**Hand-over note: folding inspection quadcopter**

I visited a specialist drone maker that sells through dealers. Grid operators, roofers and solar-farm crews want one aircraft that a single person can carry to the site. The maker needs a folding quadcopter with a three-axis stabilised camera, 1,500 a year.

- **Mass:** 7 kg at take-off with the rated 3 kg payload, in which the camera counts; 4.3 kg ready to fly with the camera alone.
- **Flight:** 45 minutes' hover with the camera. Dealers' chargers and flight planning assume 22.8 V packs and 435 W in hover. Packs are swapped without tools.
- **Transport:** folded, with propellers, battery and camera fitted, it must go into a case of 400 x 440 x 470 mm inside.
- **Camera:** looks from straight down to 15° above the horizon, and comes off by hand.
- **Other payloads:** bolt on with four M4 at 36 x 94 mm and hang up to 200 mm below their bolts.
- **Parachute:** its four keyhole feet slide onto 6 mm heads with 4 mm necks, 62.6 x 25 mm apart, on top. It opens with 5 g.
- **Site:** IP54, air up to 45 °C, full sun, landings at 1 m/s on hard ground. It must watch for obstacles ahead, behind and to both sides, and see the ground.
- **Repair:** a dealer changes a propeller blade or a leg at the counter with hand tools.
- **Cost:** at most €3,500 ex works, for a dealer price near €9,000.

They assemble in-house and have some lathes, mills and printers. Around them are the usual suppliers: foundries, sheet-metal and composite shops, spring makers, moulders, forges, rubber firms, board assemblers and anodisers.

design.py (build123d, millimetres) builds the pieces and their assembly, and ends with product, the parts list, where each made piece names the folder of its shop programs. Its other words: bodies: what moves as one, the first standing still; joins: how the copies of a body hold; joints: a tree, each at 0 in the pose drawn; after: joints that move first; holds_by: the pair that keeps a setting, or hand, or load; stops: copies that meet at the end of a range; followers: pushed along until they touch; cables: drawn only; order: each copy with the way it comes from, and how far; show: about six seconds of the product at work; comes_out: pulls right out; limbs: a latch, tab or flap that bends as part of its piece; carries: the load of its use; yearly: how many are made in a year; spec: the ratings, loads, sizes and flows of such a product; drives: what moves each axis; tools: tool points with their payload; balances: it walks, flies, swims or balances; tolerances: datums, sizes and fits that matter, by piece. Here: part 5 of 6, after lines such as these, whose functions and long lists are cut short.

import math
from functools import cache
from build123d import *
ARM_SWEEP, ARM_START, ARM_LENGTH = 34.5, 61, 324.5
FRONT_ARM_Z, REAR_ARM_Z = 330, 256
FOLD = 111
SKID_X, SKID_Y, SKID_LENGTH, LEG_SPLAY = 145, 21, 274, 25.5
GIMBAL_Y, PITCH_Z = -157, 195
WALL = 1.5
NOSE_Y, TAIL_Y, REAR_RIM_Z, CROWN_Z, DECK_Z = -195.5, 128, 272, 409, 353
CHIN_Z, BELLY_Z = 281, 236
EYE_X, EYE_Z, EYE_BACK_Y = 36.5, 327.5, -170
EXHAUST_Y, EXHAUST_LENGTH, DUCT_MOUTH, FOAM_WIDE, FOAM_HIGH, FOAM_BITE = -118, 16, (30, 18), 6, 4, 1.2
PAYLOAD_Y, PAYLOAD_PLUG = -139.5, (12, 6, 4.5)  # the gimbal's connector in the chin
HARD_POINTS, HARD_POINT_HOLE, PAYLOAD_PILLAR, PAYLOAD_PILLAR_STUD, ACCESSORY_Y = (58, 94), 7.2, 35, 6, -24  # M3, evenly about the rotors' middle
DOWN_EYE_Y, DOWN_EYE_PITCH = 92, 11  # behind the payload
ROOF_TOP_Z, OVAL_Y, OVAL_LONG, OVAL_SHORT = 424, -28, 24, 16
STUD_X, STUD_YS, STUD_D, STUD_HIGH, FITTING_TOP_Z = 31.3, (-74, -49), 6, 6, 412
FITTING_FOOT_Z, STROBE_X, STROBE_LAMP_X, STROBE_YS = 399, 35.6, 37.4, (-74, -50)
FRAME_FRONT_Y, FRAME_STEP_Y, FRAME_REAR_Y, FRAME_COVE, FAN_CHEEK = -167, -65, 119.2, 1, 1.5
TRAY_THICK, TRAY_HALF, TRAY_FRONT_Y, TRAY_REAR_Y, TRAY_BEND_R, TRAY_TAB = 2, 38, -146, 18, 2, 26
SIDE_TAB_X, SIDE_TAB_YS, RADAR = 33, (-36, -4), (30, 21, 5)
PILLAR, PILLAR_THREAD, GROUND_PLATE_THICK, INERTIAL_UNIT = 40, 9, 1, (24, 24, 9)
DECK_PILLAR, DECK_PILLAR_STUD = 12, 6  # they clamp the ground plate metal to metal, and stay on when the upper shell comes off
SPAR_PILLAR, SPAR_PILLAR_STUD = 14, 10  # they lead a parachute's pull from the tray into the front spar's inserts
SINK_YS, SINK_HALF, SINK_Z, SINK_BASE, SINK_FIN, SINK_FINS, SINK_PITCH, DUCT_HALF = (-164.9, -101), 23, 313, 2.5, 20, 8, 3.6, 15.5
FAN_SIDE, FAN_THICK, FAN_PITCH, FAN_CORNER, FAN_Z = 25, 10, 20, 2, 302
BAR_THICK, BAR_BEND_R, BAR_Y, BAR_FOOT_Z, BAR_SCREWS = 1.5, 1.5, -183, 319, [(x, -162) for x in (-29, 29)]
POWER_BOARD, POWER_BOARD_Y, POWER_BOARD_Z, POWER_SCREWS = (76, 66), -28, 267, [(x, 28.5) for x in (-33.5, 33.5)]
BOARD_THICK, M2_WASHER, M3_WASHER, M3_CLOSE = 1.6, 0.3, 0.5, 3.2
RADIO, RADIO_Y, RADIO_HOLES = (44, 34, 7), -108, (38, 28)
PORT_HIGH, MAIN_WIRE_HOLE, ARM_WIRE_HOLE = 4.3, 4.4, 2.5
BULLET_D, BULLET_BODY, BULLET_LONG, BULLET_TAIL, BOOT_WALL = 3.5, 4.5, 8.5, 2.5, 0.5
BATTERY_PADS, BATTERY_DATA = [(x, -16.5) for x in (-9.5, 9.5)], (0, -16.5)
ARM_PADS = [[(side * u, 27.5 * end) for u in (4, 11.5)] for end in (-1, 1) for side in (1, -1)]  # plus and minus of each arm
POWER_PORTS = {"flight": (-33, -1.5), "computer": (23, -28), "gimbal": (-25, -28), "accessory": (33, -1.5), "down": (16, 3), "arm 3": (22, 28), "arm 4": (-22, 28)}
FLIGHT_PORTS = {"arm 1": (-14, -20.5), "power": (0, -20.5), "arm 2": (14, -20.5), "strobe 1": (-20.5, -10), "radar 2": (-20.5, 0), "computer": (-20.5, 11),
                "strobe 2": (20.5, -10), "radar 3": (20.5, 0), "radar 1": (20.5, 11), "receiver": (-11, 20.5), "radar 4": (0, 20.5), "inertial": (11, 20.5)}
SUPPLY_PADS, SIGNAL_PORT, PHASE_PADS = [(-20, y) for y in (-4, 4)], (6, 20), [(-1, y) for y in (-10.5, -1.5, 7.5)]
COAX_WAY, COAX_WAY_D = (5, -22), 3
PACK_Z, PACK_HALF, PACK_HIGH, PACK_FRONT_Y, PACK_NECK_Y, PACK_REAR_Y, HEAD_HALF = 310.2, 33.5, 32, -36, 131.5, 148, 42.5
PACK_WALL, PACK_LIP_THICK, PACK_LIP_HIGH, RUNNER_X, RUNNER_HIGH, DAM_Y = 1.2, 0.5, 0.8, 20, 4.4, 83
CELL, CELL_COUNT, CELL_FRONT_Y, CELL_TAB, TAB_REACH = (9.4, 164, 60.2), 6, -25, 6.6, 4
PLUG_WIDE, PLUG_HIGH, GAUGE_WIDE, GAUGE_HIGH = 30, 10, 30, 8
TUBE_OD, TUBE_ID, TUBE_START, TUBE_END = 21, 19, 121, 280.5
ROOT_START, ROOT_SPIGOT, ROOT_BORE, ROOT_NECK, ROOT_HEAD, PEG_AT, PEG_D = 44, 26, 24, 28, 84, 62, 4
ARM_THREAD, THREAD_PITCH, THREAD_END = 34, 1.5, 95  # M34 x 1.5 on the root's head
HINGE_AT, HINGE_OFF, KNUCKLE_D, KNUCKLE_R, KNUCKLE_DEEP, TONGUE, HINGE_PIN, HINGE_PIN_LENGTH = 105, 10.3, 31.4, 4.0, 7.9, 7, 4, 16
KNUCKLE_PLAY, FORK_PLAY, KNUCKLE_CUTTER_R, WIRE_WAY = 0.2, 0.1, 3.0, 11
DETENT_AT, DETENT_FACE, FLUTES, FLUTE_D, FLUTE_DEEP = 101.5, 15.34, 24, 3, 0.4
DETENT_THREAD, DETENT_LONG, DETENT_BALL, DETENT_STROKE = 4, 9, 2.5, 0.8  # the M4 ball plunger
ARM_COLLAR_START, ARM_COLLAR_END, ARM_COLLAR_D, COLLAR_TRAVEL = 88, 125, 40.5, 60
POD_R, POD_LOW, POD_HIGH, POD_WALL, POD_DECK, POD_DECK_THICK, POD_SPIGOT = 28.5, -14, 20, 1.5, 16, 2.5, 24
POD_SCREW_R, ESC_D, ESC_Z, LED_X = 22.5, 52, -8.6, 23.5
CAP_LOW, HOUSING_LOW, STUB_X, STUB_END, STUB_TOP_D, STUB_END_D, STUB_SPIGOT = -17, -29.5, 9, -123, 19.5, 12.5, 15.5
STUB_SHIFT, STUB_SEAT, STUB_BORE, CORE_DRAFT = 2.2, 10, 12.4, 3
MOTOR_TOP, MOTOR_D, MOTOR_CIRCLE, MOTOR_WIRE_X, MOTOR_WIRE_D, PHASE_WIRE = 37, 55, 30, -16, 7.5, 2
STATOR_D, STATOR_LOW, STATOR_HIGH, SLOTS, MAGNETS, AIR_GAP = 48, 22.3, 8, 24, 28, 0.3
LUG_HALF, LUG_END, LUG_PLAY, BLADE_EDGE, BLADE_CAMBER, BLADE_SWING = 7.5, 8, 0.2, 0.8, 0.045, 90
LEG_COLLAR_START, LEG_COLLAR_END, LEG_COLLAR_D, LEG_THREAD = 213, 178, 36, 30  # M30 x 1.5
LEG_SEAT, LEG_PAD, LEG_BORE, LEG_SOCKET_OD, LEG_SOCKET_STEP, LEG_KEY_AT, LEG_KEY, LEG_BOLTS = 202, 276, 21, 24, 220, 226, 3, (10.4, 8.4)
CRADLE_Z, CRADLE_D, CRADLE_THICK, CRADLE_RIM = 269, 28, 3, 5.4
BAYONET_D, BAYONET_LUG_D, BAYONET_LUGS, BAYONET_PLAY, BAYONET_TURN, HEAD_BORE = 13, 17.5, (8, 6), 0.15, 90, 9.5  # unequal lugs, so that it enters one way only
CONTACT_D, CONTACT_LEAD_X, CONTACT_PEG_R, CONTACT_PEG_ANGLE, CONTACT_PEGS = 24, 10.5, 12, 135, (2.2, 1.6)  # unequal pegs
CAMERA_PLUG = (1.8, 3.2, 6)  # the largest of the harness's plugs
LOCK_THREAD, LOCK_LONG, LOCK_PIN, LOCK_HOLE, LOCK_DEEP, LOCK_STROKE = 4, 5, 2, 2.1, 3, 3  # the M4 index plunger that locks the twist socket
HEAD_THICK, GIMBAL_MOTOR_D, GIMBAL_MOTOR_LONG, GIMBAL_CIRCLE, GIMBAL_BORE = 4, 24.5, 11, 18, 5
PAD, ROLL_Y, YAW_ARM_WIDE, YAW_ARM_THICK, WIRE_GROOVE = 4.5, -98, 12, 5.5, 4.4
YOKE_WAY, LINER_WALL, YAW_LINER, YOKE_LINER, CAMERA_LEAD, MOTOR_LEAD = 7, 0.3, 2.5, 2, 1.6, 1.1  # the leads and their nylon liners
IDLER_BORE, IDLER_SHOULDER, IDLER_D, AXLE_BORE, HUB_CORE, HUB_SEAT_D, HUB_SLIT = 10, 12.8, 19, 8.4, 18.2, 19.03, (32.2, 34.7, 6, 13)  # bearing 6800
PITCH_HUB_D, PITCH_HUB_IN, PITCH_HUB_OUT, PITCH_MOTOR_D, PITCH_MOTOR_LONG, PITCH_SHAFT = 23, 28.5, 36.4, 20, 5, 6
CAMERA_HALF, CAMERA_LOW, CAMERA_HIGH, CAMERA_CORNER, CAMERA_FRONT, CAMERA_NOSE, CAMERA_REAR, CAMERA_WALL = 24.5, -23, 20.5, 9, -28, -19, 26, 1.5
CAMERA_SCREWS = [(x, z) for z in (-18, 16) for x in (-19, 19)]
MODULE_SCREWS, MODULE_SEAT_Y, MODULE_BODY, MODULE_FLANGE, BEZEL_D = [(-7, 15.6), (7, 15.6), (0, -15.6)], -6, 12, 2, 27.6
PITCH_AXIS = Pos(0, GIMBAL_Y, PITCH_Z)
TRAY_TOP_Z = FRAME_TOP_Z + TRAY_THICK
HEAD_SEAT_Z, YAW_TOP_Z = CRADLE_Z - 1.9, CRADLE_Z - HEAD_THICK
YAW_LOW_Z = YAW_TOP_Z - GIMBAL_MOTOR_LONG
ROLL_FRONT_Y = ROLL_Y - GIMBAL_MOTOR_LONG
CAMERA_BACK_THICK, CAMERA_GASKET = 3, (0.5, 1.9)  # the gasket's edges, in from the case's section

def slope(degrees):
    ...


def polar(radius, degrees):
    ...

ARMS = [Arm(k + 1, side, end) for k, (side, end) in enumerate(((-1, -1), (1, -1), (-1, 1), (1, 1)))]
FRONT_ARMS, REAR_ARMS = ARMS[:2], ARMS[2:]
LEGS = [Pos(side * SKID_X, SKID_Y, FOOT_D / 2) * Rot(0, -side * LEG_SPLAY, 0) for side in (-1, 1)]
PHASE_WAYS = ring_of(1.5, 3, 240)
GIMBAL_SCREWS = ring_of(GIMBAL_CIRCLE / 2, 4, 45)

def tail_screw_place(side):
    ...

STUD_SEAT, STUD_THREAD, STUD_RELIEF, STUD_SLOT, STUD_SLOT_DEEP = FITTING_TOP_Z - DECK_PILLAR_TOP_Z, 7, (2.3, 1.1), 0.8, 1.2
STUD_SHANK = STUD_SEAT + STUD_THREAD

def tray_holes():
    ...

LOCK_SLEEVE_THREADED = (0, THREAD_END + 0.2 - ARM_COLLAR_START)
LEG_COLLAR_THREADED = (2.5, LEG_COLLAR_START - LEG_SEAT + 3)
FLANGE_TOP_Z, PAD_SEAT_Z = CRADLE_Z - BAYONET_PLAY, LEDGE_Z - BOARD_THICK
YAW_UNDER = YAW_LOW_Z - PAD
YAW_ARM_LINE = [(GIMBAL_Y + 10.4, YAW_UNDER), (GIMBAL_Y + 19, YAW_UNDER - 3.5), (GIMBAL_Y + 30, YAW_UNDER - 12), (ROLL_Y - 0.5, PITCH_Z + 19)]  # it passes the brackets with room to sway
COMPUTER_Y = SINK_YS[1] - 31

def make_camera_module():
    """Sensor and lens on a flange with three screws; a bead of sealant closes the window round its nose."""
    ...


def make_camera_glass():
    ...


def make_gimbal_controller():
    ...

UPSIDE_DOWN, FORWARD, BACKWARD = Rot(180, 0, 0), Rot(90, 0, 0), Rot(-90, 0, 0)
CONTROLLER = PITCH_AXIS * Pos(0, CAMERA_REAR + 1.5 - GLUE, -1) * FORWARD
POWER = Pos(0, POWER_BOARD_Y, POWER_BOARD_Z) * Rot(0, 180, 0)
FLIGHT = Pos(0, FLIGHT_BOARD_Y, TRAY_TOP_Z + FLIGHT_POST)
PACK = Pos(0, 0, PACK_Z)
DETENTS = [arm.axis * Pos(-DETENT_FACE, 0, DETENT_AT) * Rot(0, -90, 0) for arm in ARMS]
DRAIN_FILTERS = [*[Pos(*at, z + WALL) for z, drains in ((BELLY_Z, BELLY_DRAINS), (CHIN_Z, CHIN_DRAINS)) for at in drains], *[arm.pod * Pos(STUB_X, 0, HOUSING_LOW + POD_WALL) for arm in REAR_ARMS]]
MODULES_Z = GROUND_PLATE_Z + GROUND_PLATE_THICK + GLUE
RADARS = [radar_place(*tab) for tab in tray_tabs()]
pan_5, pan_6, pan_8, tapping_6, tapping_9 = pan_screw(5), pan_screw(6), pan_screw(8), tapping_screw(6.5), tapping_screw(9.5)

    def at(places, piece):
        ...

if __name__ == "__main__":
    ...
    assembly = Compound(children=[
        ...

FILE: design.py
        *at([PITCH_AXIS * Pos(x, CAMERA_REAR + CAMERA_BACK_THICK, z) * BACKWARD for x, z in CAMERA_SCREWS], pan_6),  # Camera screw
        PITCH_AXIS * Pos(0, MODULE_SEAT_Y + MODULE_BODY, 0) * FORWARD * make_camera_module(),  # Camera module-1
        *at([PITCH_AXIS * Pos(x, MODULE_SEAT_Y + MODULE_FLANGE, z) * BACKWARD for x, z in MODULE_SCREWS], pan_5),  # Module screw
        PITCH_AXIS * Pos(0, CAMERA_FRONT + 2.2, 0) * FORWARD * make_camera_glass(),  # Camera glass-1
        CONTROLLER * make_gimbal_controller(),  # Gimbal controller-1
        CONTROLLER * Pos(-10.5, 1, 2 + CAMERA_PLUG[2] / 2) * Box(*CAMERA_PLUG),  # Camera plug-1
    ])


# ======== Product

def xyz(place):
    return [round(v, 3) for v in (place.position if isinstance(place, Location) else place)]


def z_way(place, sign=1):
    return [round(sign * v, 6) for v in Plane(place).z_dir]


def copies(name, first, last=None):
    return [f"{name}-{k}" for k in range(first, (last or first) + 1)]


def share(name, arm, each):
    """One arm's copies of a piece."""
    return copies(name, (arm.number - 1) * each + 1, arm.number * each)


def thread(male, d, pitch, start, end):
    return {"male": male, "d": d, "pitch": pitch, "from": list(start), "to": list(end)}


def upright_threads(d, pitch, places, z0, z1):
    return [thread(False, d, pitch, (*at, z0), (*at, z1)) for at in places]


SHELL, BELLY, GREY, BLACK, DARK, ANODISED = "#6b6c6e paint", "#48494b paint", "#48494b plastic", "#232324 plastic", "#39393b plastic", "#1e1e20 anodised aluminium"
PAINT, GREY_PAINT, BLACK_PAINT, CARBON, ORANGE = "#38393b paint", "#5c5d60 paint", "#232324 paint", "#3a3a3c plastic", "#f0622a plastic"
PC_ABS, NYLON, ALLOY, DIE_CAST, SHEET, STAINLESS = "PC-ABS", "PA6-GF30", "aluminium 6061-T6", "aluminium A380", "aluminium 5052-H32", "stainless steel 303"

MADE = {
    "Centre frame": (NYLON, BLACK), "Upper shell": (PC_ABS, SHELL), "Lower shell": (PC_ABS, BELLY), "Nose mask": (PC_ABS, BELLY),
    "Roof panel": ("PC", DARK), "Roof window": ("PC", "#9a9ca0 plastic"), "Left shoulder fitting": (PC_ABS, BELLY), "Right shoulder fitting": (PC_ABS, BELLY),
    "Strobe lens": ("PC", ORANGE), "Mount stud": (STAINLESS, "blackened steel"), "Spar half": (NYLON, BLACK), "Heat sink": ("aluminium 6063-T6", "aluminium"),
    "Stereo bar": (SHEET, "aluminium"), "Avionics tray": (SHEET, "aluminium"), "Ground plate": (SHEET, "aluminium"), "Payload plate": (SHEET, ANODISED), "Air scoop": ("rubber EPDM", "black rubber"),
    "Power board": ("FR4", "green plastic"), "Flight board": ("FR4", "green plastic"), "Motor controller": ("FR4", "green plastic"),
    "Battery half": ("PC-ABS V0", GREY), "Battery latch": ("PC", ORANGE),
    "Arm root": (ALLOY, ANODISED), "Arm plug": (ALLOY, ANODISED), "Lock sleeve": (ALLOY, ANODISED), "Arm collar": (NYLON, BLACK),
    "Motor pod": (NYLON, CARBON), "Front pod cap": (DIE_CAST, BLACK_PAINT), "Rear pod cap": (DIE_CAST, BLACK_PAINT), "Lamp lens": ("PC", "#ffb81c plastic"), "Antenna stub": (PC_ABS, BLACK),
    "Motor base": (ALLOY, ANODISED), "Bearing spacer": (ALLOY, "aluminium"), "Motor bell": (ALLOY, "dark grey anodised aluminium"), "Motor shaft": ("stainless steel 420", "stainless steel"),
    "Propeller hub": (ALLOY, ANODISED), "Hub plate": (DIE_CAST, BLACK_PAINT), "Blade bush": (STAINLESS, "stainless steel"),
    "Propeller blade CCW": (NYLON, DARK), "Propeller blade CW": (NYLON, DARK),
    "Leg fairing": (PC_ABS, BELLY), "Leg bridge": (ALLOY, "aluminium"), "Leg socket": (ALLOY, ANODISED), "Leg plug": (ALLOY, ANODISED), "Leg collar": (NYLON, BLACK), "Skid tee": (NYLON, CARBON), "Skid cap": ("foam", "black rubber"),
    "Payload bracket": (DIE_CAST, PAINT), "Gimbal cradle": (NYLON, DARK), "Gimbal head": (ALLOY, ANODISED), "Yaw arm": (DIE_CAST, PAINT), "Roll yoke": (DIE_CAST, GREY_PAINT),
    "Pitch axle": (STAINLESS, "stainless steel"), "Pitch hub cover": (PC_ABS, GREY), "Camera case": (DIE_CAST, GREY_PAINT), "Camera back": (DIE_CAST, GREY_PAINT),
}

PLANNED_THREADS = {
    "Mount stud": [thread(True, 3, 0.5, (0, 0, -STUD_SHANK), (0, 0, -STUD_SEAT - STUD_RELIEF[1]))],
    "Avionics tray": upright_threads(2, 0.4, [at for at, d in tray_holes() if d == 2], 0, TRAY_THICK),
    "Arm root": [thread(True, ARM_THREAD, THREAD_PITCH, (0, 0, ROOT_HEAD), (0, 0, THREAD_END)), thread(False, DETENT_THREAD, 0.7, (-KNUCKLE_D / 2, 0, DETENT_AT), (-WIRE_WAY / 2, 0, DETENT_AT))],
    "Lock sleeve": [thread(False, ARM_THREAD, THREAD_PITCH, *[(0, 0, z) for z in LOCK_SLEEVE_THREADED])],
    "Leg socket": [thread(True, LEG_THREAD, THREAD_PITCH, (0, 0, LEG_SEAT), (0, 0, LEG_COLLAR_START - 3))],
    "Leg collar": [thread(False, LEG_THREAD, THREAD_PITCH, *[(0, 0, z) for z in LEG_COLLAR_THREADED])],
}

# The leg screws are of grade 12.9. Machine screws get medium thread lock; the mount studs and the screws that pass through the shells carry a dry nylon patch instead, which doesn't craze PC-ABS.
STANDARD = {
    "ISO4762 M3x6": ["Motor screw"], "ISO4762 M3x8": ["Hub screw"], "ISO4762 M3x10": ["Spar screw"], "ISO4762 M4x12": ["Leg screw"],
    "ISO7380 M3x8": ["Spar pillar screw", "Pillar screw", "Bracket screw", "Belly screw", "Payload plate screw"], "ISO7380 M3x12": ["Pivot screw"],
    "ISO7089 M2": ["Board washer"], "ISO7089 M3": ["Spar washer"], "ISO2338 2x4": ["Arm key pin"], "ISO2338 2x18": ["Leg cross pin"],
    "ISO7045 M2x5": ["Radio screw", "Head screw", "Yoke screw", "Module screw"], "ISO7045 M2x6": ["Camera screw"], "ISO7045 M2x8": ["Flight board screw", "Yaw arm screw"],
    "TAPPING 2.2x6.5": ["Tail screw", "Power board screw", "Socket screw", "Bar screw", "Tray screw"], "TAPPING 2.2x9.5": ["Sink screw", "Pod screw"],
    "INSERT M3x5": ["Insert"], "CLINCH M4": ["Payload nut"], "ISO2338 3x24": ["Leg key pin"], "DIN6799 4": ["Shaft clip"],
}
IN_THE_WEATHER = ["Bracket screw", "Yaw arm screw", "Yoke screw", "Camera screw", "Belly screw", "Tail screw", "Pod screw", "Hub screw", "Pivot screw", "Head screw", "Payload plate screw", "Payload nut"]


def unit(name, material, finish, grams=None, **more):
    return {"bought": name, "material": material, "finish": finish, **({"grams": grams} if grams else {}), **more}


ROTOR_MOTOR = "frameless outrunner motor set 4808, 24 slots 28 poles, 340 rpm/V, 22.8 V 32 A peak"
GIMBAL_MOTOR = "hollow-shaft gimbal motor 2206 with magnetic encoder, driver and end stops, 12 V 1 A, 0.045 N m peak"
PITCH_MOTOR = "flat gimbal motor 1503 with keyed case, drive dog, magnetic encoder, driver and end stops, 12 V 0.8 A, 0.01 N m peak"
BEARING, IDLER = "ball bearing 686-2Z, 6 x 13 x 5", "ball bearing 6800-2Z, 10 x 19 x 5"
LOCK_PLUNGER = "mini index plunger M4 with spring, pin 2, stroke 3, 4 N"
BALL_PLUNGER = "ball plunger M4 x 9, slot, stainless steel, with locking patch, 4 to 9 N"


def pillar_unit(long, stud):
    threads = [thread(False, 3, 0.5, (0, 0, long - PILLAR_THREAD), (0, 0, long)), thread(True, 3, 0.5, (0, 0, 0), (0, 0, -stud))]
    return unit(f"hexagon pillar M3 x {long}, female and male {stud}", "aluminium", "aluminium", threads=threads)


BOUGHT = {
    "Stereo window": unit("coated cover glass 10 x 0.7", "glass", "#15171c plastic"),
    "Battery socket": unit("keyed blade battery connector with floating contacts, 8 poles, 130 A, aircraft side", "PA6", BLACK, 18),
    "Socket gasket": unit("closed-cell foam gasket 42 x 22 x 4, self-adhesive", "foam", "black rubber"),
    "Bullet socket": unit("3.5 mm bullet connector, socket, 40 A", "brass", "gold", 0.5),
    "Bullet pin": unit("3.5 mm bullet connector, sprung pin, 40 A", "brass", "gold", 0.6),
    "Bullet boot": unit("silicone insulating boot for 3.5 mm bullet connector", "silicone", "black rubber"),
    "Seam gasket": unit("form-in-place closed-cell foam gasket, bead 0.8 high", "foam", "black rubber"),
    "Root seal": unit("closed-cell foam sheet 4, die-cut", "foam", "black rubber"),
    "Bay seal": unit("closed-cell foam sheet 3, self-adhesive, die-cut", "foam", "black rubber"),
    "Camera gasket": unit("closed-cell foam sheet 0.8, self-adhesive, die-cut", "foam", "black rubber"),
    "Drain filter": unit("self-adhesive hydrophilic filter mesh 6 x 0.2, 50 um", "PET", BLACK),
    "Battery vent": unit("heat-weldable PTFE vent membrane 7 x 0.3", "PTFE", "white plastic"),
    "Cell pad": unit("polyurethane foam sheet 1, adhesive on both sides, cut to size", "foam", "black rubber"),
    "Battery gauge": unit("power button and four-LED charge gauge module", "PC", DARK, 5),
    "Battery cell": unit("lithium polymer pouch cell 3.8 V 14.4 Ah, 10 C, 9.4 x 60 x 164", "aluminium", "aluminium", 242),
    "Battery manager": unit("6S battery management unit 130 A with blade plug, main switch, protection, fuse and thermistor", "FR4", DARK, 42),
    "Cell cushion": unit("polyurethane foam sheet 2, cut to size", "foam", "black rubber"),
    "Front end pad": unit("firm polypropylene foam sheet 4, flame-retardant, self-adhesive, die-cut", "foam", "black rubber"),
    "Rear end pad": unit("firm polypropylene foam sheet 8.5, flame-retardant, self-adhesive, cut to size", "foam", "black rubber"),
    "Fan": unit("axial fan 25 x 25 x 10, IP55, 5 V 0.6 W, 4 m3/h", "PBT-GF30", BLACK, 7),
    "Duct seal": unit("closed-cell foam tape 6 x 4, cut to length", "foam", "black rubber"),
    **dict.fromkeys(("Front duct bead", "Rear duct bead"), unit("polyurethane sealant for 90 C, dispensed, bead 2.5", "rubber PU", "black rubber")),
    "Riser pad": unit("soft silicone thermal gap pad 6 x 32 x 2, 8 W/mK, self-adhesive", "silicone", "grey rubber"),
    "Payload socket": unit("sealed 20-way socket for supply, CAN and Ethernet, 12 V 4 A", "PA6", BLACK, 1),
    "Payload plug": unit("keyed 20-way plug for supply, CAN and Ethernet, right-angled, 12 V 4 A", "PA6", BLACK, 1),
    "Contact block": unit("sealed block of ten spring contacts of 2 A with lead, supply doubled, 12 V 4 A", "PA6", BLACK, 1.8),
    "Contact pad": unit("keyed ten-way contact pad 10.4 with a harness of four leads on in-line nano plugs, supply doubled, 12 V 4 A", "FR4", "gold", 0.5),
    "Camera plug": unit("keyed eight-way in-line nano plug 1.8 x 3.2 x 6, 12 V 1 A", "PA6", BLACK, 0.1),
    "Socket ring": unit("O-ring 23 x 1.5 silicone, 50 Shore A, greased", "silicone", "black rubber"),
    "Lock plunger sleeve": unit(LOCK_PLUNGER, "stainless steel", "blackened steel", threads=[thread(True, LOCK_THREAD, 0.7, (0, 0, 0), (0, 0, -LOCK_LONG))]),
    "Lock plunger pin": unit(LOCK_PLUNGER, "stainless steel", "blackened steel", 1),
    "Inertial unit": unit("module with two inertial sensors and a covered barometer on a damped, heated mass, 5 V 0.5 W", "ABS", BLACK, 9),
    "Lamp": unit("amber LED module with driver and spring pins, 22.8 V 0.7 W", "PC", "white plastic", 0.6),
    "Vision computer": unit("vision computer module 12 V 8 W", "FR4", "green plastic", 34),
    "Stereo camera": unit("global-shutter camera module with M7 lens, 3.3 V 0.3 W", "ABS", BLACK, 2),
    "Downward sensor": unit("downward stereo and time-of-flight sensor module 5 V 0.8 W", "ABS", BLACK, 7),
    "Radio module": unit("2.4 and 5.8 GHz video and control link module 12 V 4 W", "FR4", "aluminium", 22),
    "Radar": unit("60 GHz obstacle radar module 5 V 0.6 W", "FR4", "green plastic", 5),
    "Satellite receiver": unit("RTK satellite receiver with patch antenna and compass, 5 V 0.6 W", "FR4", "#c9b79c plastic", 28),
    "Strobe lamp": unit("LED beacon module with driver and light pipe, 5 V 0.5 W", "PC", "white plastic", 1),
    "Upward rangefinder": unit("time-of-flight rangefinder module 5 V 0.3 W", "ABS", BLACK, 2),
    "Antenna": unit("2.4 and 5.8 GHz sleeve dipole antenna", "PC", BLACK, 4),
    "Board spacer": unit("round spacer M2 x 4, bore 2.2, outside 4", "aluminium", "aluminium"),
    "Pillar": unit("hexagon pillar M3 x 40, female both ends", "aluminium", "aluminium", threads=[thread(False, 3, 0.5, (0, 0, z), (0, 0, z + PILLAR_THREAD)) for z in (0, PILLAR - PILLAR_THREAD)]),
    "Spar pillar": pillar_unit(SPAR_PILLAR, SPAR_PILLAR_STUD),
    "Deck pillar": pillar_unit(DECK_PILLAR, DECK_PILLAR_STUD),
    "Stud seal": unit("sealing washer 4.2 x 6 x 1, EPDM", "rubber EPDM", "black rubber"),
    "Payload pillar": pillar_unit(PAYLOAD_PILLAR, PAYLOAD_PILLAR_STUD),
    "Collar seal": unit("O-ring 19 x 1.5 NBR, with silicone grease", "rubber NBR", "black rubber"),
    "Hinge pin": unit("coiled spring pin ISO 8748 4 x 16, heavy duty, stainless, greased", "stainless spring steel 301", "stainless steel", 1.1),
    "Detent body": unit(BALL_PLUNGER, "stainless steel", "stainless steel", 0.67, threads=[thread(True, DETENT_THREAD, 0.7, (0, 0, -DETENT_LONG), (0, 0, 0))]),
    "Detent ball": unit(BALL_PLUNGER, "stainless steel", "stainless steel", 0.06),
    "Thermal pad": unit("silicone thermal gap pad 8 x 23 x 1.5, 5 W/mK, self-adhesive", "silicone", "grey rubber"),
    "Compression limiter": unit("knurled compression limiter for M3, 3.2 x 4.5 x 2.5", "stainless steel", "stainless steel"),
    "Pod gasket": unit("closed-cell foam gasket 53.4 x 56 x 0.8, self-adhesive", "foam", "black rubber"),
    "Motor grommet": unit("silicone grommet 7.5 x 4 with three holes of 2", "silicone", "black rubber"),
    "Wire bush": unit("nylon cable bush 9.8 x 11 x 9.5", "PA6", "white plastic"),
    **{f"{axis} liner": unit(f"nylon sleeve {hole:g} x {LINER_WALL}, cut to length", "PA6", BLACK) for axis, hole in (("Yaw", GIMBAL_BORE), ("Roll", YOKE_WAY))},
    **{arm.tube: unit(f"carbon fibre tube 21 x 19, cut to length and notched for {arm.lean} degrees of lean", "carbon fibre", CARBON, 15.3) for arm in ARMS},
    "Leg tube": unit("carbon fibre tube 18 x 16, cut to length and notched", "carbon fibre", CARBON, 12.9),
    "Skid tube": unit("carbon fibre tube 17 x 15, cut to length", "carbon fibre", CARBON, 20.2),
    "Motor stator": unit(ROTOR_MOTOR, "steel", "copper", 82),
    "Motor magnet ring": unit(ROTOR_MOTOR, "steel", "#1e1e20 paint", 35),
    "Motor bearing inner ring": unit(BEARING, "steel", "steel", 0.7),
    "Motor bearing outer ring": unit(BEARING, "steel", "steel", 2),
    "Idler bearing inner ring": unit(IDLER, "steel", "steel", 2),
    "Idler bearing outer ring": unit(IDLER, "steel", "steel", 3.3),
    "Wave washer": unit("light curved spring washer 5.3 x 10 x 0.25, 20 N", "stainless spring steel 301", "stainless steel", 0.11, flexible=True),
    "Pivot washer": unit("PTFE washer M5, 5.3 x 10 x 0.5", "PTFE", BLACK),
    "Leg washer": unit("hard stainless washer 20.6 x 1 with four holes of 4.3, laser-cut", "stainless spring steel 301", "stainless steel", 2.2),
    "Damper": unit("hollow silicone gimbal damper 9 x 6, 40 Shore A, 1.6 N/mm", "silicone", "black rubber"),
    "Gimbal motor stator": unit(GIMBAL_MOTOR, "aluminium", PAINT, 13, threads=upright_threads(2, 0.4, GIMBAL_SCREWS, 0, -5)),
    "Gimbal motor rotor": unit(GIMBAL_MOTOR, "aluminium", GREY_PAINT, 11, threads=upright_threads(2, 0.4, GIMBAL_SCREWS, -GIMBAL_MOTOR_LONG, -5.3)),
    "Pitch motor stator": unit(PITCH_MOTOR, "steel", PAINT, 6),
    "Pitch motor rotor": unit(PITCH_MOTOR, "steel", "steel", 4),
    "Camera module": unit("48 MP camera module with wide lens, 5 V 2 W", "ABS", "#15161a plastic", 38),
    "Camera glass": unit("coated front lens 24 x 2", "glass", "#17302e plastic"),
    "Gimbal controller": unit("three-axis gimbal controller with inertial sensor, the camera's converter, video encoder and Ethernet, 12 V 0.5 A", "FR4", "green plastic", 5),
}


def blades(arm):
    first = 1 if arm.end < 0 else 3
    return copies("Propeller blade CW" if arm.hand > 0 else "Propeller blade CCW", first, first + 1)


def cap_of(arm):
    return f"Front pod cap-{arm.number}" if arm.end < 0 else f"Rear pod cap-{arm.number - 2}"


def filter_of(arm):
    return f"Drain filter-{len(DRAIN_FILTERS) - len(ARMS) + arm.number}"


def on_arm(arm, *names):
    return [f"{name}-{arm.number}" for name in names]


def arm_bodies(arm):
    k = arm.number
    return {f"arm {k}": [*on_arm(arm, "Arm plug", "Arm key pin", "Collar seal", "Motor pod", "Lamp lens", "Lamp", "Motor controller", "Thermal pad", "Pod gasket", "Motor base", "Bearing spacer", "Motor grommet", "Motor stator"),
                         f"{arm.tube}-1", cap_of(arm), share("Wire bush", arm, 2)[1],
                         *(on_arm(arm, "Antenna stub", "Antenna") if arm.end < 0 else [filter_of(arm)]), *[copy for name in ("Pod screw", "Motor screw", "Compression limiter") for copy in share(name, arm, 4)], *share("Motor bearing outer ring", arm, 2)],
            f"collar {k}": on_arm(arm, "Lock sleeve", "Arm collar"), f"detent {k}": on_arm(arm, "Detent ball"),
            f"rotor {k}": [*on_arm(arm, "Motor magnet ring", "Motor bell", "Motor shaft", "Shaft clip", "Propeller hub", "Hub plate"), *share("Motor bearing inner ring", arm, 2),
                           *[copy for name in ("Hub screw", "Pivot screw", "Blade bush", "Pivot washer", "Wave washer") for copy in share(name, arm, 2)]],
            **{f"blade {k}{letter}": [blade] for letter, blade in zip("ab", blades(arm))}}


COLLAR_TURNS = 360 * COLLAR_TRAVEL / THREAD_PITCH


def arm_joints(arm):
    k, hinge = arm.number, arm.axis * Pos(HINGE_OFF, 0, HINGE_AT) * Rot(-90, 0, 0)
    return [{"name": f"fold {k}", "type": "hinge", "on": "frame", "moves": f"arm {k}", "at": xyz(hinge), "axis": z_way(hinge), "range": [0, FOLD],
             "after": {f"collar {k}": COLLAR_TURNS, f"blade {k}a": BLADE_SWING, f"blade {k}b": -BLADE_SWING}, "holds_by": on_arm(arm, "Hinge pin", "Arm plug")},
            {"name": f"collar {k}", "type": "screw", "on": "frame", "moves": f"collar {k}", "at": xyz(arm.axis * Pos(0, 0, ARM_COLLAR_START)), "axis": z_way(arm.axis), "pitch": THREAD_PITCH,
             "range": [0, COLLAR_TURNS], "comes_out": True},  # once off its thread it slides back along the tube and folds with the arm
            {"name": f"detent {k}", "type": "slide", "on": "frame", "moves": f"detent {k}", "at": xyz(DETENTS[k - 1]), "axis": z_way(DETENTS[k - 1], -1), "range": [0, DETENT_STROKE]},
            {"name": f"rotor {k}", "type": "hinge", "on": f"arm {k}", "moves": f"rotor {k}", "at": xyz(arm.hub), "axis": z_way(arm.pod, -arm.hand)},
            *[{"name": f"blade {k}{letter}", "type": "hinge", "on": f"rotor {k}", "moves": f"blade {k}{letter}", "at": xyz(pivot), "axis": z_way(pivot), "range": [-BLADE_SWING, BLADE_SWING],
               "holds_by": [washer, blade]} for letter, pivot, washer, blade in zip("ab", arm.pivots, share("Wave washer", arm, 2), blades(arm))]]


def arm_joins(arm):
    halves = copies("Spar half", 1, 2) if arm.end < 0 else copies("Spar half", 3, 4)
    pairs = [("Arm key pin", "Arm plug", "press"), ("Motor stator", "Motor base", "glue"), ("Motor magnet ring", "Motor bell", "glue"),
             ("Motor shaft", "Motor bell", "press"), ("Hinge pin", "Arm root", "press"), ("Arm collar", "Lock sleeve", "glue"), ("Shaft clip", "Motor shaft", "snap"), ("Motor grommet", "Motor base", "snap")]
    joins = [[*on_arm(arm, a, b), how] for a, b, how in pairs] + [*[[f"Arm root-{arm.number}", half, "glue"] for half in halves], *bonded(cap_of(arm), *on_arm(arm, "Lamp lens", "Lamp", "Thermal pad", "Pod gasket"))]
    joins += [[limiter, f"Motor pod-{arm.number}", "press"] for limiter in share("Compression limiter", arm, 4)]
    joins += bonded(f"{arm.tube}-1", *on_arm(arm, "Arm plug", "Motor pod"))
    joins += [[bush, half, "glue"] for bush, half in zip(share("Wire bush", arm, 2), on_arm(arm, "Arm root", "Arm plug"))]
    joins += [[ring, f"Motor base-{arm.number}", "press"] for ring in share("Motor bearing outer ring", arm, 2)]
    joins += bonded(f"Motor shaft-{arm.number}", *share("Motor bearing inner ring", arm, 2))
    return joins + ([[f"Antenna stub-{arm.number}", cap_of(arm), "glue"], [*on_arm(arm, "Antenna", "Antenna stub"), "glue"]] if arm.end < 0 else bonded(cap_of(arm), filter_of(arm)))


def leg_joins(k):
    return [[f"Leg key pin-{k}", f"Leg socket-{k}", "press"], [f"Leg cross pin-{k}", f"Leg plug-{k}", "press"], *bonded(f"Leg tube-{k}", f"Leg plug-{k}", f"Skid tee-{k}"),
            *bonded(f"Skid tee-{k}", f"Skid tube-{k}"), *[[cap, f"Skid tube-{k}", "press"] for cap in copies("Skid cap", 2 * k - 1, 2 * k)]]


def bonded(to, *pieces):
    return [[piece, to, "glue"] for piece in pieces]


DUCT_BEADS = ["Front duct bead-1", "Rear duct bead-1"]
JOINS = [
    *[join for arm in ARMS for join in arm_joins(arm)], *leg_joins(1), *leg_joins(2),
    *[[insert, "Centre frame-1", "press"] for insert in copies("Insert", 1, 20)],  # set with heat
    *[[nut, "Payload plate-1", "press"] for nut in copies("Payload nut", 1, 4)],
    *bonded("Upper shell-1", "Nose mask-1", "Roof panel-1", "Left shoulder fitting-1", "Right shoulder fitting-1", *copies("Strobe lens", 1, 2), "Bay seal-1"),
    *bonded("Nose mask-1", *copies("Stereo window", 1, 2)),
    *bonded("Roof panel-1", "Roof window-1", "Upward rangefinder-1"), *bonded("Left shoulder fitting-1", "Strobe lens-1"), *bonded("Right shoulder fitting-1", "Strobe lens-2"),
    *bonded("Centre frame-1", "Fan-1", "Leg bridge-1"), *bonded("Fan-1", "Air scoop-1"), *bonded("Battery socket-1", "Socket gasket-1"),
    *bonded("Heat sink-1", *copies("Riser pad", 1, 2), *DUCT_BEADS), *bonded("Centre frame-1", *DUCT_BEADS),
    *bonded("Stereo bar-1", *copies("Stereo camera", 1, 2)), *bonded("Lower shell-1", "Downward sensor-1", "Duct seal-1", "Seam gasket-1", *copies("Drain filter", 1, 6), *copies("Payload socket", 1, 2), *copies("Leg fairing", 1, 2)),
    *bonded("Avionics tray-1", *copies("Radar", 1, 4)), *bonded("Ground plate-1", "Satellite receiver-1", "Inertial unit-1", *copies("Strobe lamp", 1, 2)),
    *[[cell, "Battery manager-1", "solder"] for cell in copies("Battery cell", 1, CELL_COUNT)],
    ["Battery half-1", "Battery half-2", "weld"], *bonded("Battery half-2", "Battery manager-1", "Battery gauge-1"), *bonded("Cell pad-2", *copies("Battery cell", 1, CELL_COUNT)),
    *[join for k in (1, 2) for join in (*bonded(f"Battery half-{k}", f"Battery latch-{k}", f"Cell pad-{k}"), [f"Battery vent-{k}", f"Battery half-{k}", "weld"])],
    *[[f"Cell cushion-{k}", f"Battery cell-{2 * k}", "glue"] for k in (1, 2, 3)], *bonded("Battery manager-1", "Front end pad-1"), *bonded("Battery cell-3", *copies("Rear end pad", 1, 2)),
    *[[bullet, "Power board-1", "solder"] for bullet in (*copies("Bullet socket", 1, 4), *copies("Bullet pin", 5, 8))],
    *[[f"Bullet pin-{k}", f"Bullet socket-{k}", "press"] for k in range(1, 9)],  # sprung, and pulled apart by hand
    *[[f"Bullet boot-{k}", f"Bullet {'pin' if k < 5 else 'socket'}-{k}", "press"] for k in range(1, 9)],
    *[[f"Root seal-{k}", f"Arm root-{arm.number}", "press"] for k, arm in enumerate(REAR_ARMS, 1)],
    *bonded("Gimbal cradle-1", "Contact block-1"), ["Socket ring-1", "Gimbal cradle-1", "press"], *bonded("Gimbal head-1", "Contact pad-1"),
    *[[damper, piece, "snap"] for k, damper in enumerate(copies("Damper", 1, 4)) for piece in (f"Payload bracket-{k % 2 + 1}", "Gimbal cradle-1")],
    ["Payload plug-1", "Payload socket-1", "press"],  # the plug latches and is pulled off by hand
    *bonded("Yaw arm-1", "Yaw liner-1"), *bonded("Roll yoke-1", "Roll liner-1"),
    *bonded("Roll yoke-1", "Pitch motor stator-1", "Idler bearing outer ring-1", *copies("Pitch hub cover", 1, 2)), ["Idler bearing inner ring-1", "Pitch axle-1", "press"],
    ["Pitch axle-1", "Camera case-1", "press"], ["Pitch motor rotor-1", "Camera case-1", "glue"],
    *bonded("Camera case-1", "Camera glass-1"), *bonded("Camera back-1", "Gimbal controller-1", "Camera gasket-1"), ["Camera plug-1", "Gimbal controller-1", "press"],
]


# ---- Order of assembly

UP, DOWN, FRONT, BACK, LEFT, RIGHT = [0, 0, 1], [0, 0, -1], [0, -1, 0], [0, 1, 0], [-1, 0, 0], [1, 0, 0]


def put(pieces, way=None, travel=30, **more):
    return {"put": [pieces] if isinstance(pieces, str) else pieces, **({"from": way, "travel": travel} if way else {}), **more}


def group(name, *steps):
    return {"group": name, "steps": list(steps)}


def arm_steps(arm):
    k, up, down, out = arm.number, z_way(arm.pod), z_way(arm.pod, -1), z_way(arm.axis)
    rings = list(zip(share("Motor bearing inner ring", arm, 2), share("Motor bearing outer ring", arm, 2)))
    bushes = share("Wire bush", arm, 2)
    stub = [put(f"Antenna-{k}", up, 110), put(cap_of(arm), up, 30)] if arm.end < 0 else [put(filter_of(arm), up, 30)]
    seal = [put(f"Root seal-{k - 2}", z_way(arm.axis, -1), 45)] if arm.end > 0 else []
    return [
        group(f"bell {k}", put(f"Motor bell-{k}"), put(f"Motor shaft-{k}", down, 30), put(f"Motor magnet ring-{k}", down, 25)),  # cured and balanced
        group(f"motor {k}", put(f"Motor base-{k}"), put(list(rings[1]), down, 25), put(f"Bearing spacer-{k}", down, 20), put(list(rings[0]), down, 15), put(f"Motor grommet-{k}", up, 25),
              put(f"Motor stator-{k}", up, 25), put(f"@bell {k}", up, 35),
              put(f"Shaft clip-{k}", z_way(arm.pod * Rot(0, 90, 0), -1), 30)),
        group(f"cap {k}", put(f"Antenna stub-{k}" if arm.end < 0 else cap_of(arm)), *stub, put(f"Lamp-{k}", down, 20), put(f"Lamp lens-{k}", down, 20), put(on_arm(arm, "Thermal pad", "Pod gasket"), up, 20)),
        group(f"pod {k}", put(f"Motor pod-{k}"), put(share("Compression limiter", arm, 4), up, 20), put(f"@motor {k}", up, 30), put(share("Motor screw", arm, 4), down, 40),
              put(f"Motor controller-{k}", down, 20), put(f"@cap {k}", down, 20), put(share("Pod screw", arm, 4), down, 25)),
        group(f"plug {k}", put(f"Arm plug-{k}"), put(f"Arm key pin-{k}", z_way(arm.axis * BACKWARD), 15), put(bushes[1], out, 60)),
        group(f"collar {k}", put(f"Lock sleeve-{k}"), put(f"Arm collar-{k}", out, 40)),
        group(f"arm {k}", put(f"Arm root-{k}"), put(on_arm(arm, "Detent body", "Detent ball"), z_way(DETENTS[k - 1], -1), 35), put(bushes[0], out), put(f"@plug {k}", out), put(f"Hinge pin-{k}", UP),
              put(f"Collar seal-{k}", out, 70), put(f"@collar {k}", out, 70, aside={f"Detent ball-{k}": z_way(DETENTS[k - 1], -DETENT_STROKE)}), put(f"{arm.tube}-1", out, 40), put(f"@pod {k}", out, 40), *seal),
    ]


def propeller_steps(arm):
    stack = [f"Propeller hub-{arm.number}", *[share(name, arm, 2) for name in ("Hub screw", "Blade bush", "Pivot washer")], blades(arm), share("Wave washer", arm, 2),
             f"Hub plate-{arm.number}", share("Pivot screw", arm, 2)]
    return [put(pieces, z_way(arm.pod)) for pieces in stack]


def spar_steps(number, arms):
    way, (inner, outer) = UP if number == 1 else DOWN, copies("Spar half", 2 * number - 1, 2 * number)
    return [put(inner, way, 60), *[step for arm in arms for step in (*arm_steps(arm), put(f"@arm {arm.number}", way, 60))], put(outer, way, 60),
            *[put(copies(name, 1, 4), way, 40) for name in (("Spar washer", "Spar pillar") if number == 1 else ("Spar screw",))]]


def socket_steps(k, leg):
    return [group(f"leg socket {k}", put(f"Leg socket-{k}"), put(f"Leg washer-{k}", z_way(leg, -1), 90), put(f"Leg key pin-{k}", FRONT, 40)), put(f"@leg socket {k}", z_way(leg, -1), 90), put(copies("Leg screw", 4 * k - 3, 4 * k), z_way(leg, -1), 100)]


def leg_steps(k, leg):
    skid = [put(f"Skid tube-{k}", FRONT, 170), put(f"Skid cap-{2 * k - 1}", FRONT), put(f"Skid cap-{2 * k}", BACK)]
    return [group(f"leg plug {k}", put(f"Leg plug-{k}"), put(f"Leg cross pin-{k}", FRONT)),
            group(f"leg {k}", put(f"Skid tee-{k}"), *skid, put(f"Leg tube-{k}", z_way(leg)), put(f"Leg collar-{k}", z_way(leg), 50), put(f"@leg plug {k}", z_way(leg), 60)), put(f"@leg {k}", z_way(leg, -1), 50)]

GIMBAL_STEPS = [
    group("camera back", put("Camera back-1"), put(["Gimbal controller-1", "Camera gasket-1"], FRONT), put("Camera plug-1", FRONT, 10)),
    group("camera", put("Camera case-1"), put("Camera module-1", BACK, 60), put(copies("Module screw", 1, 3), BACK, 40), put("Camera glass-1", FRONT)),
    group("yoke", put("Roll yoke-1"), put("Roll liner-1", BACK)),
    group("yaw arm", put("Yaw arm-1"), put("Yaw liner-1", UP)),
    # The pad goes in first; its leads, plug first, are threaded through each piece as that comes on, and laid in the yaw arm's groove before the roll motor covers it
    group("gimbal", put("Gimbal head-1"), put("Contact pad-1", UP), put(["Gimbal motor stator-1", "Gimbal motor rotor-1"], DOWN), put(copies("Head screw", 1, 4), UP),
          put("@yaw arm", DOWN), put(copies("Yaw arm screw", 1, 4), DOWN), put(["Gimbal motor stator-2", "Gimbal motor rotor-2"], FRONT, 80), put(copies("Yaw arm screw", 5, 8), BACK),
          put("@yoke", FRONT, 80), put(copies("Yoke screw", 1, 2), FRONT), put("@camera", FRONT, 80),
          put(["Pitch motor stator-1", "Pitch motor rotor-1"], RIGHT), put(["Idler bearing inner ring-1", "Idler bearing outer ring-1"], LEFT), put("Pitch axle-1", LEFT),
          put("@camera back", path=[[0, 6.8, 0], [0, 0, -50]]), put(copies("Camera screw", 1, 4), BACK), put("Pitch hub cover-1", LEFT), put("Pitch hub cover-2", RIGHT)),
    group("mount", put("Gimbal cradle-1"), put("Contact block-1", UP), put("Socket ring-1", DOWN), put(copies("Damper", 1, 4), DOWN), put(copies("Payload bracket", 1, 2), DOWN, 40)),
    put("@mount", DOWN, 50), put(copies("Bracket screw", 1, 4), DOWN, 40), put("Payload plug-1", path=[[0, 0, -3.2], [0, 20, 0]]),
    put("@gimbal", DOWN, 40, turn={"at": [0, GIMBAL_Y, CRADLE_Z], "axis": UP, "angle": BAYONET_TURN}), put(["Lock plunger sleeve-1", "Lock plunger pin-1"], path=[[0, 32, 0], [80, 0, 0]]),
]

ORDER = [
    put("Centre frame-1"), put(copies("Insert", 1, 4), UP), put(copies("Insert", 5, 20), DOWN), put("Leg bridge-1", UP, 100),
    *spar_steps(1, FRONT_ARMS), *spar_steps(2, REAR_ARMS),
    group("power board", put("Power board-1"), put([*copies("Bullet socket", 1, 2), *copies("Bullet pin", 5, 6)], UP), put([*copies("Bullet socket", 3, 4), *copies("Bullet pin", 7, 8)], DOWN)),
    put("@power board", DOWN), put(copies("Power board screw", 1, 2), DOWN), put(copies("Payload pillar", 1, 4), DOWN),
    put([*copies("Bullet pin", 1, 2), *copies("Bullet socket", 5, 6)], UP, 90), put([*copies("Bullet pin", 3, 4), *copies("Bullet socket", 7, 8)], DOWN),
    put([*copies("Bullet boot", 1, 2), *copies("Bullet boot", 5, 6)], UP, 90), put([*copies("Bullet boot", 3, 4), *copies("Bullet boot", 7, 8)], DOWN),
    put("Battery socket-1", UP, 60), put(copies("Socket screw", 1, 2), UP, 60), put("Socket gasket-1", BACK, 15),
    put("Fan-1", UP, 40), put("Air scoop-1", FRONT), put("Heat sink-1", UP, 50), put("Vision computer-1", UP), put(copies("Sink screw", 1, 4), UP),
    put(DUCT_BEADS, UP, 50), put(copies("Riser pad", 1, 2), UP),
    group("stereo pair", put("Stereo bar-1"), put(copies("Stereo camera", 1, 2), FRONT)), put("@stereo pair", UP), put(copies("Bar screw", 1, 2), UP),
    group("belly", put("Lower shell-1"), put(["Downward sensor-1", "Duct seal-1", *copies("Drain filter", 1, 6), *copies("Payload socket", 1, 2)], UP, 100),
          *[put(f"Leg fairing-{k}", z_way(leg), 110) for k, leg in enumerate(LEGS, 1)], put("Seam gasket-1", UP, 70)),
    put("@belly", DOWN, 120), put(copies("Belly screw", 1, 4), DOWN),
    *[step for k, leg in enumerate(LEGS, 1) for step in socket_steps(k, leg)],
    group("payload plate", put("Payload plate-1"), put(copies("Payload nut", 1, 4), UP)), put("@payload plate", DOWN), put(copies("Payload plate screw", 1, 4), DOWN),
    group("tray", put("Avionics tray-1"), put(copies("Board spacer", 1, 4), UP), put("Flight board-1", UP, 40), put(copies("Board washer", 1, 4), UP), put(copies("Flight board screw", 1, 4), UP), put("Radio module-1", UP),
          put(copies("Radio screw", 1, 4), UP), *[put(f"Radar-{k}", z_way(radar)) for k, radar in enumerate(RADARS, 1)], put(copies("Pillar", 1, 4), UP), put(copies("Pillar screw", 1, 4), DOWN)),
    put("@tray", UP), put(copies("Tray screw", 1, 4), UP), put(copies("Spar pillar screw", 1, 4), UP, 50),
    group("antenna deck", put("Ground plate-1"), put(["Satellite receiver-1", *copies("Strobe lamp", 1, 2)], UP), put("Inertial unit-1", DOWN)), put("@antenna deck", UP), put(copies("Deck pillar", 1, 4), UP),
    put("Upper shell-1", UP, 160), put("Bay seal-1", z_way(tail_screw_place(1))), put(copies("Tail screw", 1, 2), z_way(tail_screw_place(1))),
    put(["Left shoulder fitting-1", "Right shoulder fitting-1"], UP), put(copies("Strobe lens", 1, 2), UP), put(copies("Stud seal", 1, 4), UP), put(copies("Mount stud", 1, 4), UP, 40),
    group("roof", put("Roof panel-1"), put("Roof window-1", UP), put("Upward rangefinder-1", DOWN)), put("@roof", UP),
    group("mask", put("Nose mask-1"), put(copies("Stereo window", 1, 2), BACK)), put("@mask", FRONT),
    *[step for k, leg in enumerate(LEGS, 1) for step in leg_steps(k, leg)],
    *GIMBAL_STEPS,
    *[step for arm in ARMS for step in propeller_steps(arm)],
    group("cell stack", put("Battery manager-1"), put("Front end pad-1", BACK), *[put(cell, BACK) for cell in copies("Battery cell", 1, CELL_COUNT)], put(copies("Cell cushion", 1, 3), UP, 70),
          put(copies("Rear end pad", 1, 2), BACK)),
    group("battery lid", put("Battery half-1"), put("Cell pad-1", DOWN, 40), put(["Battery latch-1", "Battery vent-1"], UP)),
    group("battery", put("Battery half-2"), put("Cell pad-2", UP, 40), put(["Battery latch-2", "Battery vent-2"], DOWN), put("@cell stack", UP, 70), put("Battery gauge-1", UP, 70), put("@battery lid", UP, 50)),
    put("@battery", BACK, 180),
]


# ---- Cables

def lead(d, colour, *runs):
    """A cable round the corners of its runs (body, corner, corner, ...), bent to 3.3 diameters."""
    stops = [(body, Vector(corner)) for body, *corners in runs for corner in corners]
    ways = [(b - a).normalized() for (_, a), (_, b) in zip(stops, stops[1:])]
    through = [(*stops[0], ways[0])]
    for (body, corner), before, after in zip(stops[1:], ways, ways[1:]):
        reach = 3.3 * d * slope(before.get_angle(after) / 2)
        through += [(body, corner - before * reach, before), (body, corner + after * reach, after)] if reach > 0.3 else [(body, corner, (before + after).normalized())]
    return {"d": d, "finish": f"{colour} rubber", "through": [[body, xyz(at), xyz(way)] for body, at, way in [*through, (*stops[-1], ways[-1])]]}


def spots(place, *points):
    return [(place * Pos(*point)).position for point in points]


def off_board(place, at, *heights):
    """Points over a pad or port."""
    return spots(place, *[(*at, BOARD_THICK + high) for high in heights])


def under_power(port, low):
    return off_board(POWER, POWER_PORTS[port], PORT_HIGH, POWER_BOARD_Z - BOARD_THICK - low)


def over_flight(port, top):
    return off_board(FLIGHT, FLIGHT_PORTS[port], PORT_HIGH, top - FLIGHT.position.Z - BOARD_THICK)


LANE_R, COIL = 2.7, [(22, 4), (31, 6.5), (40, 7.8), (49, 8), (58, 8), (67, 7.8), (76, 6), (85, 3.6)]  # the slack for folding: place and radius, a quarter turn apart


def arm_lead(arm, d, colour, lane, start, end):
    """From the fuselage through a coil of slack, the hinge and the tube into the pod. lane: its angle from the fold, upward."""
    def on_lane(along, radius=LANE_R, turn=0):
        return (*polar(radius, arm.hand * (lane + turn)), along)

    coil = spots(arm.axis, *[on_lane(along, radius, 90 * k) for k, (along, radius) in enumerate(COIL)], on_lane(HINGE_AT - 10))
    return lead(d, colour, ("frame", *start, *coil), (f"arm {arm.number}", *spots(arm.axis, on_lane(TUBE_START), on_lane(ARM_LENGTH - 36)), *spots(arm.pod, *end)))


def arm_leads(arm):
    side, top, pads, bullet = arm.side, ESC_Z + BOARD_THICK, ARM_PADS[arm.number - 1], BULLET_LONG + BULLET_TAIL
    if arm.end < 0:
        feeds = [[*off_board(POWER, pad, -BOARD_THICK - bullet, -24), (side * x, y, FRONT_ARM_Z - 24), (side * x, y, FRONT_ARM_Z + rise)] for pad, x, y, rise in zip(pads, (2, 6), (-53, -52), (3, -3))]
        signal = [*over_flight(f"arm {arm.number}", 370), (side * 3, -52, 370), (side * 3, -52, FRONT_ARM_Z + 7)]
    else:
        feeds = [[*off_board(POWER, pad, bullet, bullet + 10), (side * x, SKID_Y, 244.4), (side * x, 44, z), (side * x, ARM_START - 2, z)] for pad, x, z in zip(pads, (2, 5.5), (254.5, 251.5))]
        signal = [*under_power(f"arm {arm.number}", 248), (side * 7, SKID_Y - 13, 248), (side * 7, 36, 248), (side * 8, 50, 255), (side * 8, ARM_START + 1, 257)]
    leads = [arm_lead(arm, 2.8, colour, lane, feed, [(x - 5, y, 1), (x, y, top)]) for colour, lane, feed, (x, y) in zip(("red", "black"), (135, 225), feeds, SUPPLY_PADS)]
    leads.append(arm_lead(arm, 1.6, "grey", 45, signal, [(-24, 1, 4), (-15, 9, 7), (*SIGNAL_PORT, 7), (*SIGNAL_PORT, top + PORT_HIGH)]))
    for pad, (x, y) in zip(PHASE_PADS, PHASE_WAYS):
        corners = [(*pad, top), (*pad, top + 7), (MOTOR_WIRE_X + x, y, POD_DECK - 10), (MOTOR_WIRE_X + x, y, STATOR_LOW - 1.6)]
        leads.append(lead(PHASE_WIRE, "black", (f"arm {arm.number}", *spots(arm.pod, *corners))))
    if arm.end < 0:
        start = [(side * 7, RADIO_Y + 14, TRAY_TOP_Z + 5), (side * 7, -54, TRAY_TOP_Z + 5), (side * 7, -54, FRONT_ARM_Z + 5)]
        leads.append(arm_lead(arm, 1.1, "black", 315, start, [(-24, -1, 2), (-16, -12, 6), (*COAX_WAY, 6), (*COAX_WAY, top - 5), (STUB_X, 0, CAP_LOW + 2.5), (STUB_X, 0, HOUSING_LOW + STUB_SEAT)]))
    return leads


def gimbal_leads():
    """From the payload plug in a free loop to the contacts, and on to each motor and the camera. The camera's lead is two Ethernet pairs, the bus and a supply pair; a motor's is a supply pair and the bus.
    Each ends in an in-line plug, 3.7 across its corners at most, which passes the yaw liner's 4.4; silicone seals the camera's lead in the axle."""
    def from_pad(x, y):
        return ("gimbal head", (x, GIMBAL_Y + y, PAD_SEAT_Z), (x, GIMBAL_Y + y, YAW_TOP_Z))

    def yaw_arm(x, start):
        groove = [(x, y, z + rise) for (y, z), rise in zip(YAW_ARM_LINE[1:3], (0.9, 1.2))]
        return [(x, GIMBAL_Y + start, YAW_LOW_Z + 4), (x, GIMBAL_Y + start, YAW_UNDER), (x, GIMBAL_Y + 9, YAW_UNDER + 0.3), *groove, (x, ROLL_Y + 1.8, PITCH_Z + 17.5)]

    def yoke(side, z):
        back, out = ROLL_FRONT_Y - GIMBAL_Y - 3.45, PITCH_HUB_OUT - 3.2
        return spots(PITCH_AXIS, (-side * 1.2, back + 8, z), (-side * 1.2, back, z), (side * 16.8, back + 0.3, -2), (side * 21.4, back - 1.6, -2), (side * 31.9, back - 13.6, -2), (side * out, back - 17.2, -2))

    low, plug = CRADLE_Z + CRADLE_RIM + 2.9, (-4.3, PAYLOAD_Y + PAYLOAD_PLUG[1] / 2, CHIN_Z - PAYLOAD_PLUG[2] / 2)
    bend = -sum(HUB_SLIT[:2]) / 2 - 0.2
    return [lead(2.2, "black", ("frame", (CONTACT_LEAD_X, GIMBAL_Y, low), (CONTACT_LEAD_X, PAYLOAD_Y + 17, low), (plug[0], PAYLOAD_Y + 17, plug[2]), plug)),
            lead(MOTOR_LEAD, "black", from_pad(2.8, -2.8)),
            lead(MOTOR_LEAD, "black", from_pad(1.4, 0), ("yaw arm", *yaw_arm(1.4, 0), (1.4, ROLL_Y + 1.8, PITCH_Z + 7), (1.4, ROLL_Y, PITCH_Z + 4.5))),
            lead(MOTOR_LEAD, "black", from_pad(-1.4, 0), ("yaw arm", *yaw_arm(-1.4, 0), (-1.2, ROLL_Y + 1.8, PITCH_Z - 0.8)), ("yoke", *yoke(1, -0.8), *spots(PITCH_AXIS, (PITCH_HUB_OUT - 3.2, 9.3, -2)))),
            lead(CAMERA_LEAD, "black", from_pad(0, -1), ("yaw arm", *yaw_arm(0, -1), (1.2, ROLL_Y + 1.8, PITCH_Z - 1)), ("yoke", *yoke(-1, -1), *spots(PITCH_AXIS, (bend, 12, -1.3), (bend - 1.2, 0, 0))),
                 ("camera", *spots(PITCH_AXIS, (-17, 0, 0), (-17, 8, 0), (-10.5, 15, 0), (-10.5, CAMERA_REAR - 0.6 - CAMERA_PLUG[2], 0)))),
            lead(CAMERA_LEAD, "black", ("camera", *spots(PITCH_AXIS, (8, MODULE_SEAT_Y + MODULE_BODY, 0), (8, CAMERA_REAR - 0.2, 0))))]


def body_leads():
    def fixed(d, colour, *corners):
        return lead(d, colour, ("frame", *corners))

    socket_z, computer_z, radar_top = PACK_Z - PLUG_HIGH / 2 - 1, SINK_Z + SINK_BASE + 7, TRAY_TOP_Z + 33
    leads = [fixed(d, colour, at, (at.X, at.Y, socket_z)) for d, colour, pad in zip((6, 6, 1.6), ("red", "black", "grey"), [*BATTERY_PADS, BATTERY_DATA]) for at in off_board(POWER, pad, -BOARD_THICK)]
    leads += [fixed(2.2, "grey", *under_power("flight", 248), (16, -56, 250), (4, -88, 283), (4, -88, FRONT_ARM_Z + 5), (0, -58, 372), *over_flight("power", 372)[::-1]),
              fixed(2.2, "grey", *under_power("computer", 249.5), (-8, -62, 253), (-4, -86, 281), (-4, -88, computer_z - 2.5), (-4, COMPUTER_Y + 24, computer_z - 2.5)),
              # The leads of what is bonded in the shells have loops, so that they are plugged in before the shells close
              fixed(1.4, "grey", *[(x, y, BELLY_Z + z) for x, y, z in ((0, DOWN_EYE_Y - 6, 3.3), (0, 6, 3.3), (10, 6, 3.3), (10, 38, 4), (-10, 38, 5.5), (-10, -8, 3.3))], *under_power("down", BELLY_Z + 6)[::-1]),
              fixed(2, "grey", *[(x, ACCESSORY_Y + y, BELLY_Z + z) for x, y, z in ((PAYLOAD_PLUG[0] / 2 + 1, 0, 4), (21, 0, 4), (21, 17, 5.5), (-30, 17, 8))], *under_power("accessory", BELLY_Z + 12)[::-1]),
              fixed(1.2, "grey", (8, OVAL_Y, ROOF_TOP_Z - 9.5), *[(x, y, 407) for x, y in ((8, OVAL_Y), (8, -18), (-10, -18), (-10, -68), (15, -68), (15, -56))], (15, -56, MODULES_Z + 7)),
              fixed(1.6, "grey", (8, -134, computer_z), (8, -134, 363), (8, RADIO_Y - 8, 363), (8, RADIO_Y - 8, TRAY_TOP_Z + RADIO[2])),
              fixed(1.4, "grey", (-10, -114, computer_z), (-10, -114, 338), (-10, -88, 338), (-10, -70, 366), (-14, -30, 376), *over_flight("computer", 376)[::-1]),
              fixed(1.2, "red", (9, FRAME_FRONT_Y + 0.5, FAN_Z + FAN_SIDE / 2), (9, FRAME_FRONT_Y + 0.5, 329), (9, -152, 329), (9, -152, computer_z)),
              fixed(1.4, "grey", (-8, sum(STUD_YS) / 2 + 15, MODULES_Z + 3.5), (-8, -30, MODULES_Z + 3.5), *over_flight("receiver", 384)[::-1]),
              fixed(1.4, "grey", (8, sum(STUD_YS) / 2 + INERTIAL_UNIT[1] / 2, 385), (8, -30, 385), *over_flight("inertial", 385)[::-1])]
    z, lane = CHIN_Z + WALL + 2.5, DUCT_MOUTH[0] / 2 + FOAM_WIDE + 2
    supply, video = ([(side * (PAYLOAD_PLUG[0] / 2 + 1), PAYLOAD_Y, z), (side * lane, PAYLOAD_Y, z), (side * lane, -98, z)] for side in (1, -1))
    leads += [fixed(2, "grey", *supply, (lane, -68, 253.5), *under_power("gimbal", 253)[::-1]),
              fixed(1.6, "grey", *video, (-13, -87.5, z), (-13, -87.5, computer_z - 2.5), (-13, COMPUTER_Y + 24, computer_z - 2.5))]
    for k, side in enumerate((-1, 1), 1):
        leads.append(fixed(0.4, "orange", (side * EYE_X, BAR_Y - 2.6, EYE_Z + 4.5), (side * EYE_X, BAR_Y - 2.6, 336), (side * 19.5, -136, 336), (side * 19.5, -136, computer_z - 2.5)))
        leads.append(fixed(1, "red", (side * STROBE_LAMP_X, -56, MODULES_Z + 1), (side * STROBE_LAMP_X, -39, MODULES_Z + 1), *over_flight(f"strobe {k}", 380)[::-1]))
    for k, radar in enumerate(RADARS, 1):
        detour = [(FLIGHT_PORTS["radar 1"][0], RADIO_Y, radar_top)] if k == 1 else []
        leads.append(fixed(1.2, "grey", *spots(radar, (0, -RADAR[1] / 2, 2), (0, -RADAR[1] / 2 - 7.5, 2)), *detour, *over_flight(f"radar {k}", radar_top)[::-1]))
    edge, behind = PACK_HALF - PACK_WALL - 0.35, CELL_FRONT_Y + CELL[1] + 1.5
    return leads + [lead(0.4, "orange", ("battery", *spots(PACK, (29, CELL_FRONT_Y - TAB_REACH, 0), (edge, CELL_FRONT_Y - 1.5, 0), (edge, behind, 0), (18, behind, 0), (18, PACK_REAR_Y - 5, 0))))]


# Supply rails
#   22.8 V, 37 A hovering at 7.5 kg and 130 A at the motors' peak: battery manager (main switch, fuse), socket, 8 AWG to the power board, bullet connectors and 16 AWG pairs
#     to the four motor controllers. Each of these feeds its pod's lamp.
#   12 V 3 A, loaded with 1.1 A: power board, for the vision computer (which feeds the radio, the fan and both stereo cameras).
#   12 V 4 A, from a converter of its own: through the socket in the chin and the spring contacts for the gimbal's three motors, its controller and the camera (3.3 A at their peak),
#     whose video returns the same way to the vision computer as Ethernet; and behind a 0.75 A resettable fuse for the socket in the belly.
#   5 V 3 A: power board, for the flight board and its inertial unit. Current-limiting switches feed the downward sensor, the four radars, both strobes,
#     and the satellite receiver with the rangefinder, so that a short in one of them leaves the flight board running.
# Each rotor motor has three phase leads to its controller, which finds the rotor from the windings and brakes it electrically; its signal lead comes from the flight board,
# for the rear arms by way of the power board. Each gimbal motor holds its encoder and driver. The button on the battery switches everything off,
# and a controller that loses its signal stops its motor. Leads of several cores, flat ones too, are drawn as one round cable
CABLES = [*body_leads(), *[cable for arm in ARMS for cable in arm_leads(arm)], *gimbal_leads()]

ROTORS = [f"rotor {arm.number}" for arm in ARMS]
LATCHES = ["upper latch", "lower latch"]
PACK_TRAVEL = TAIL_Y - PACK_FRONT_Y + 4
TAKE_OFF_KG = 7.5  # the aircraft as drawn, with its rated 3 kg of payload, of which the camera is a part
ROTOR_THRUST = 35  # newtons at full speed: 1.9 times a rotor's share of that; hovering takes 0.40 N m
PARACHUTE_PULL = round(5 * 9.81 * TAKE_OFF_KG)  # newtons as it opens, at 5 g

product = {
    "name": "Folding industrial inspection quadcopter drone",
    "yearly": 1500,
    "pieces": {**{name: {"folder": name.lower().replace(" ", "_"), "material": material, "finish": finish, **({"threads": PLANNED_THREADS[name]} if name in PLANNED_THREADS else {})}
                  for name, (material, finish) in MADE.items()},
               **{name: {"bought": size, **({"finish": "stainless steel"} if name in IN_THE_WEATHER else {})} for size, names in STANDARD.items() for name in names}, **BOUGHT},
    "bodies": {"frame": ["Centre frame-1"], **{name: parts for arm in ARMS for name, parts in arm_bodies(arm).items()},
               "battery": [*copies("Battery half", 1, 2), *copies("Battery cell", 1, CELL_COUNT), *copies("Cell cushion", 1, 3), "Battery manager-1", "Battery gauge-1", "Front end pad-1",
                           *[copy for name in ("Battery latch", "Cell pad", "Rear end pad", "Battery vent") for copy in copies(name, 1, 2)]],
               "lock pin": ["Lock plunger pin-1"], "gimbal head": ["Gimbal head-1", "Contact pad-1", *copies("Head screw", 1, 4), "Gimbal motor stator-1"],
               "yaw arm": ["Gimbal motor rotor-1", "Yaw arm-1", "Yaw liner-1", *copies("Yaw arm screw", 1, 8), "Gimbal motor stator-2"],
               "yoke": ["Gimbal motor rotor-2", "Roll yoke-1", "Roll liner-1", *copies("Yoke screw", 1, 2), "Pitch motor stator-1", "Idler bearing outer ring-1", *copies("Pitch hub cover", 1, 2)],
               "camera": ["Camera case-1", "Camera back-1", "Camera gasket-1", "Camera plug-1", *copies("Camera screw", 1, 4), "Camera module-1", *copies("Module screw", 1, 3), "Camera glass-1", "Gimbal controller-1",
                          "Pitch motor rotor-1", "Pitch axle-1", "Idler bearing inner ring-1"]},
    "joins": JOINS,
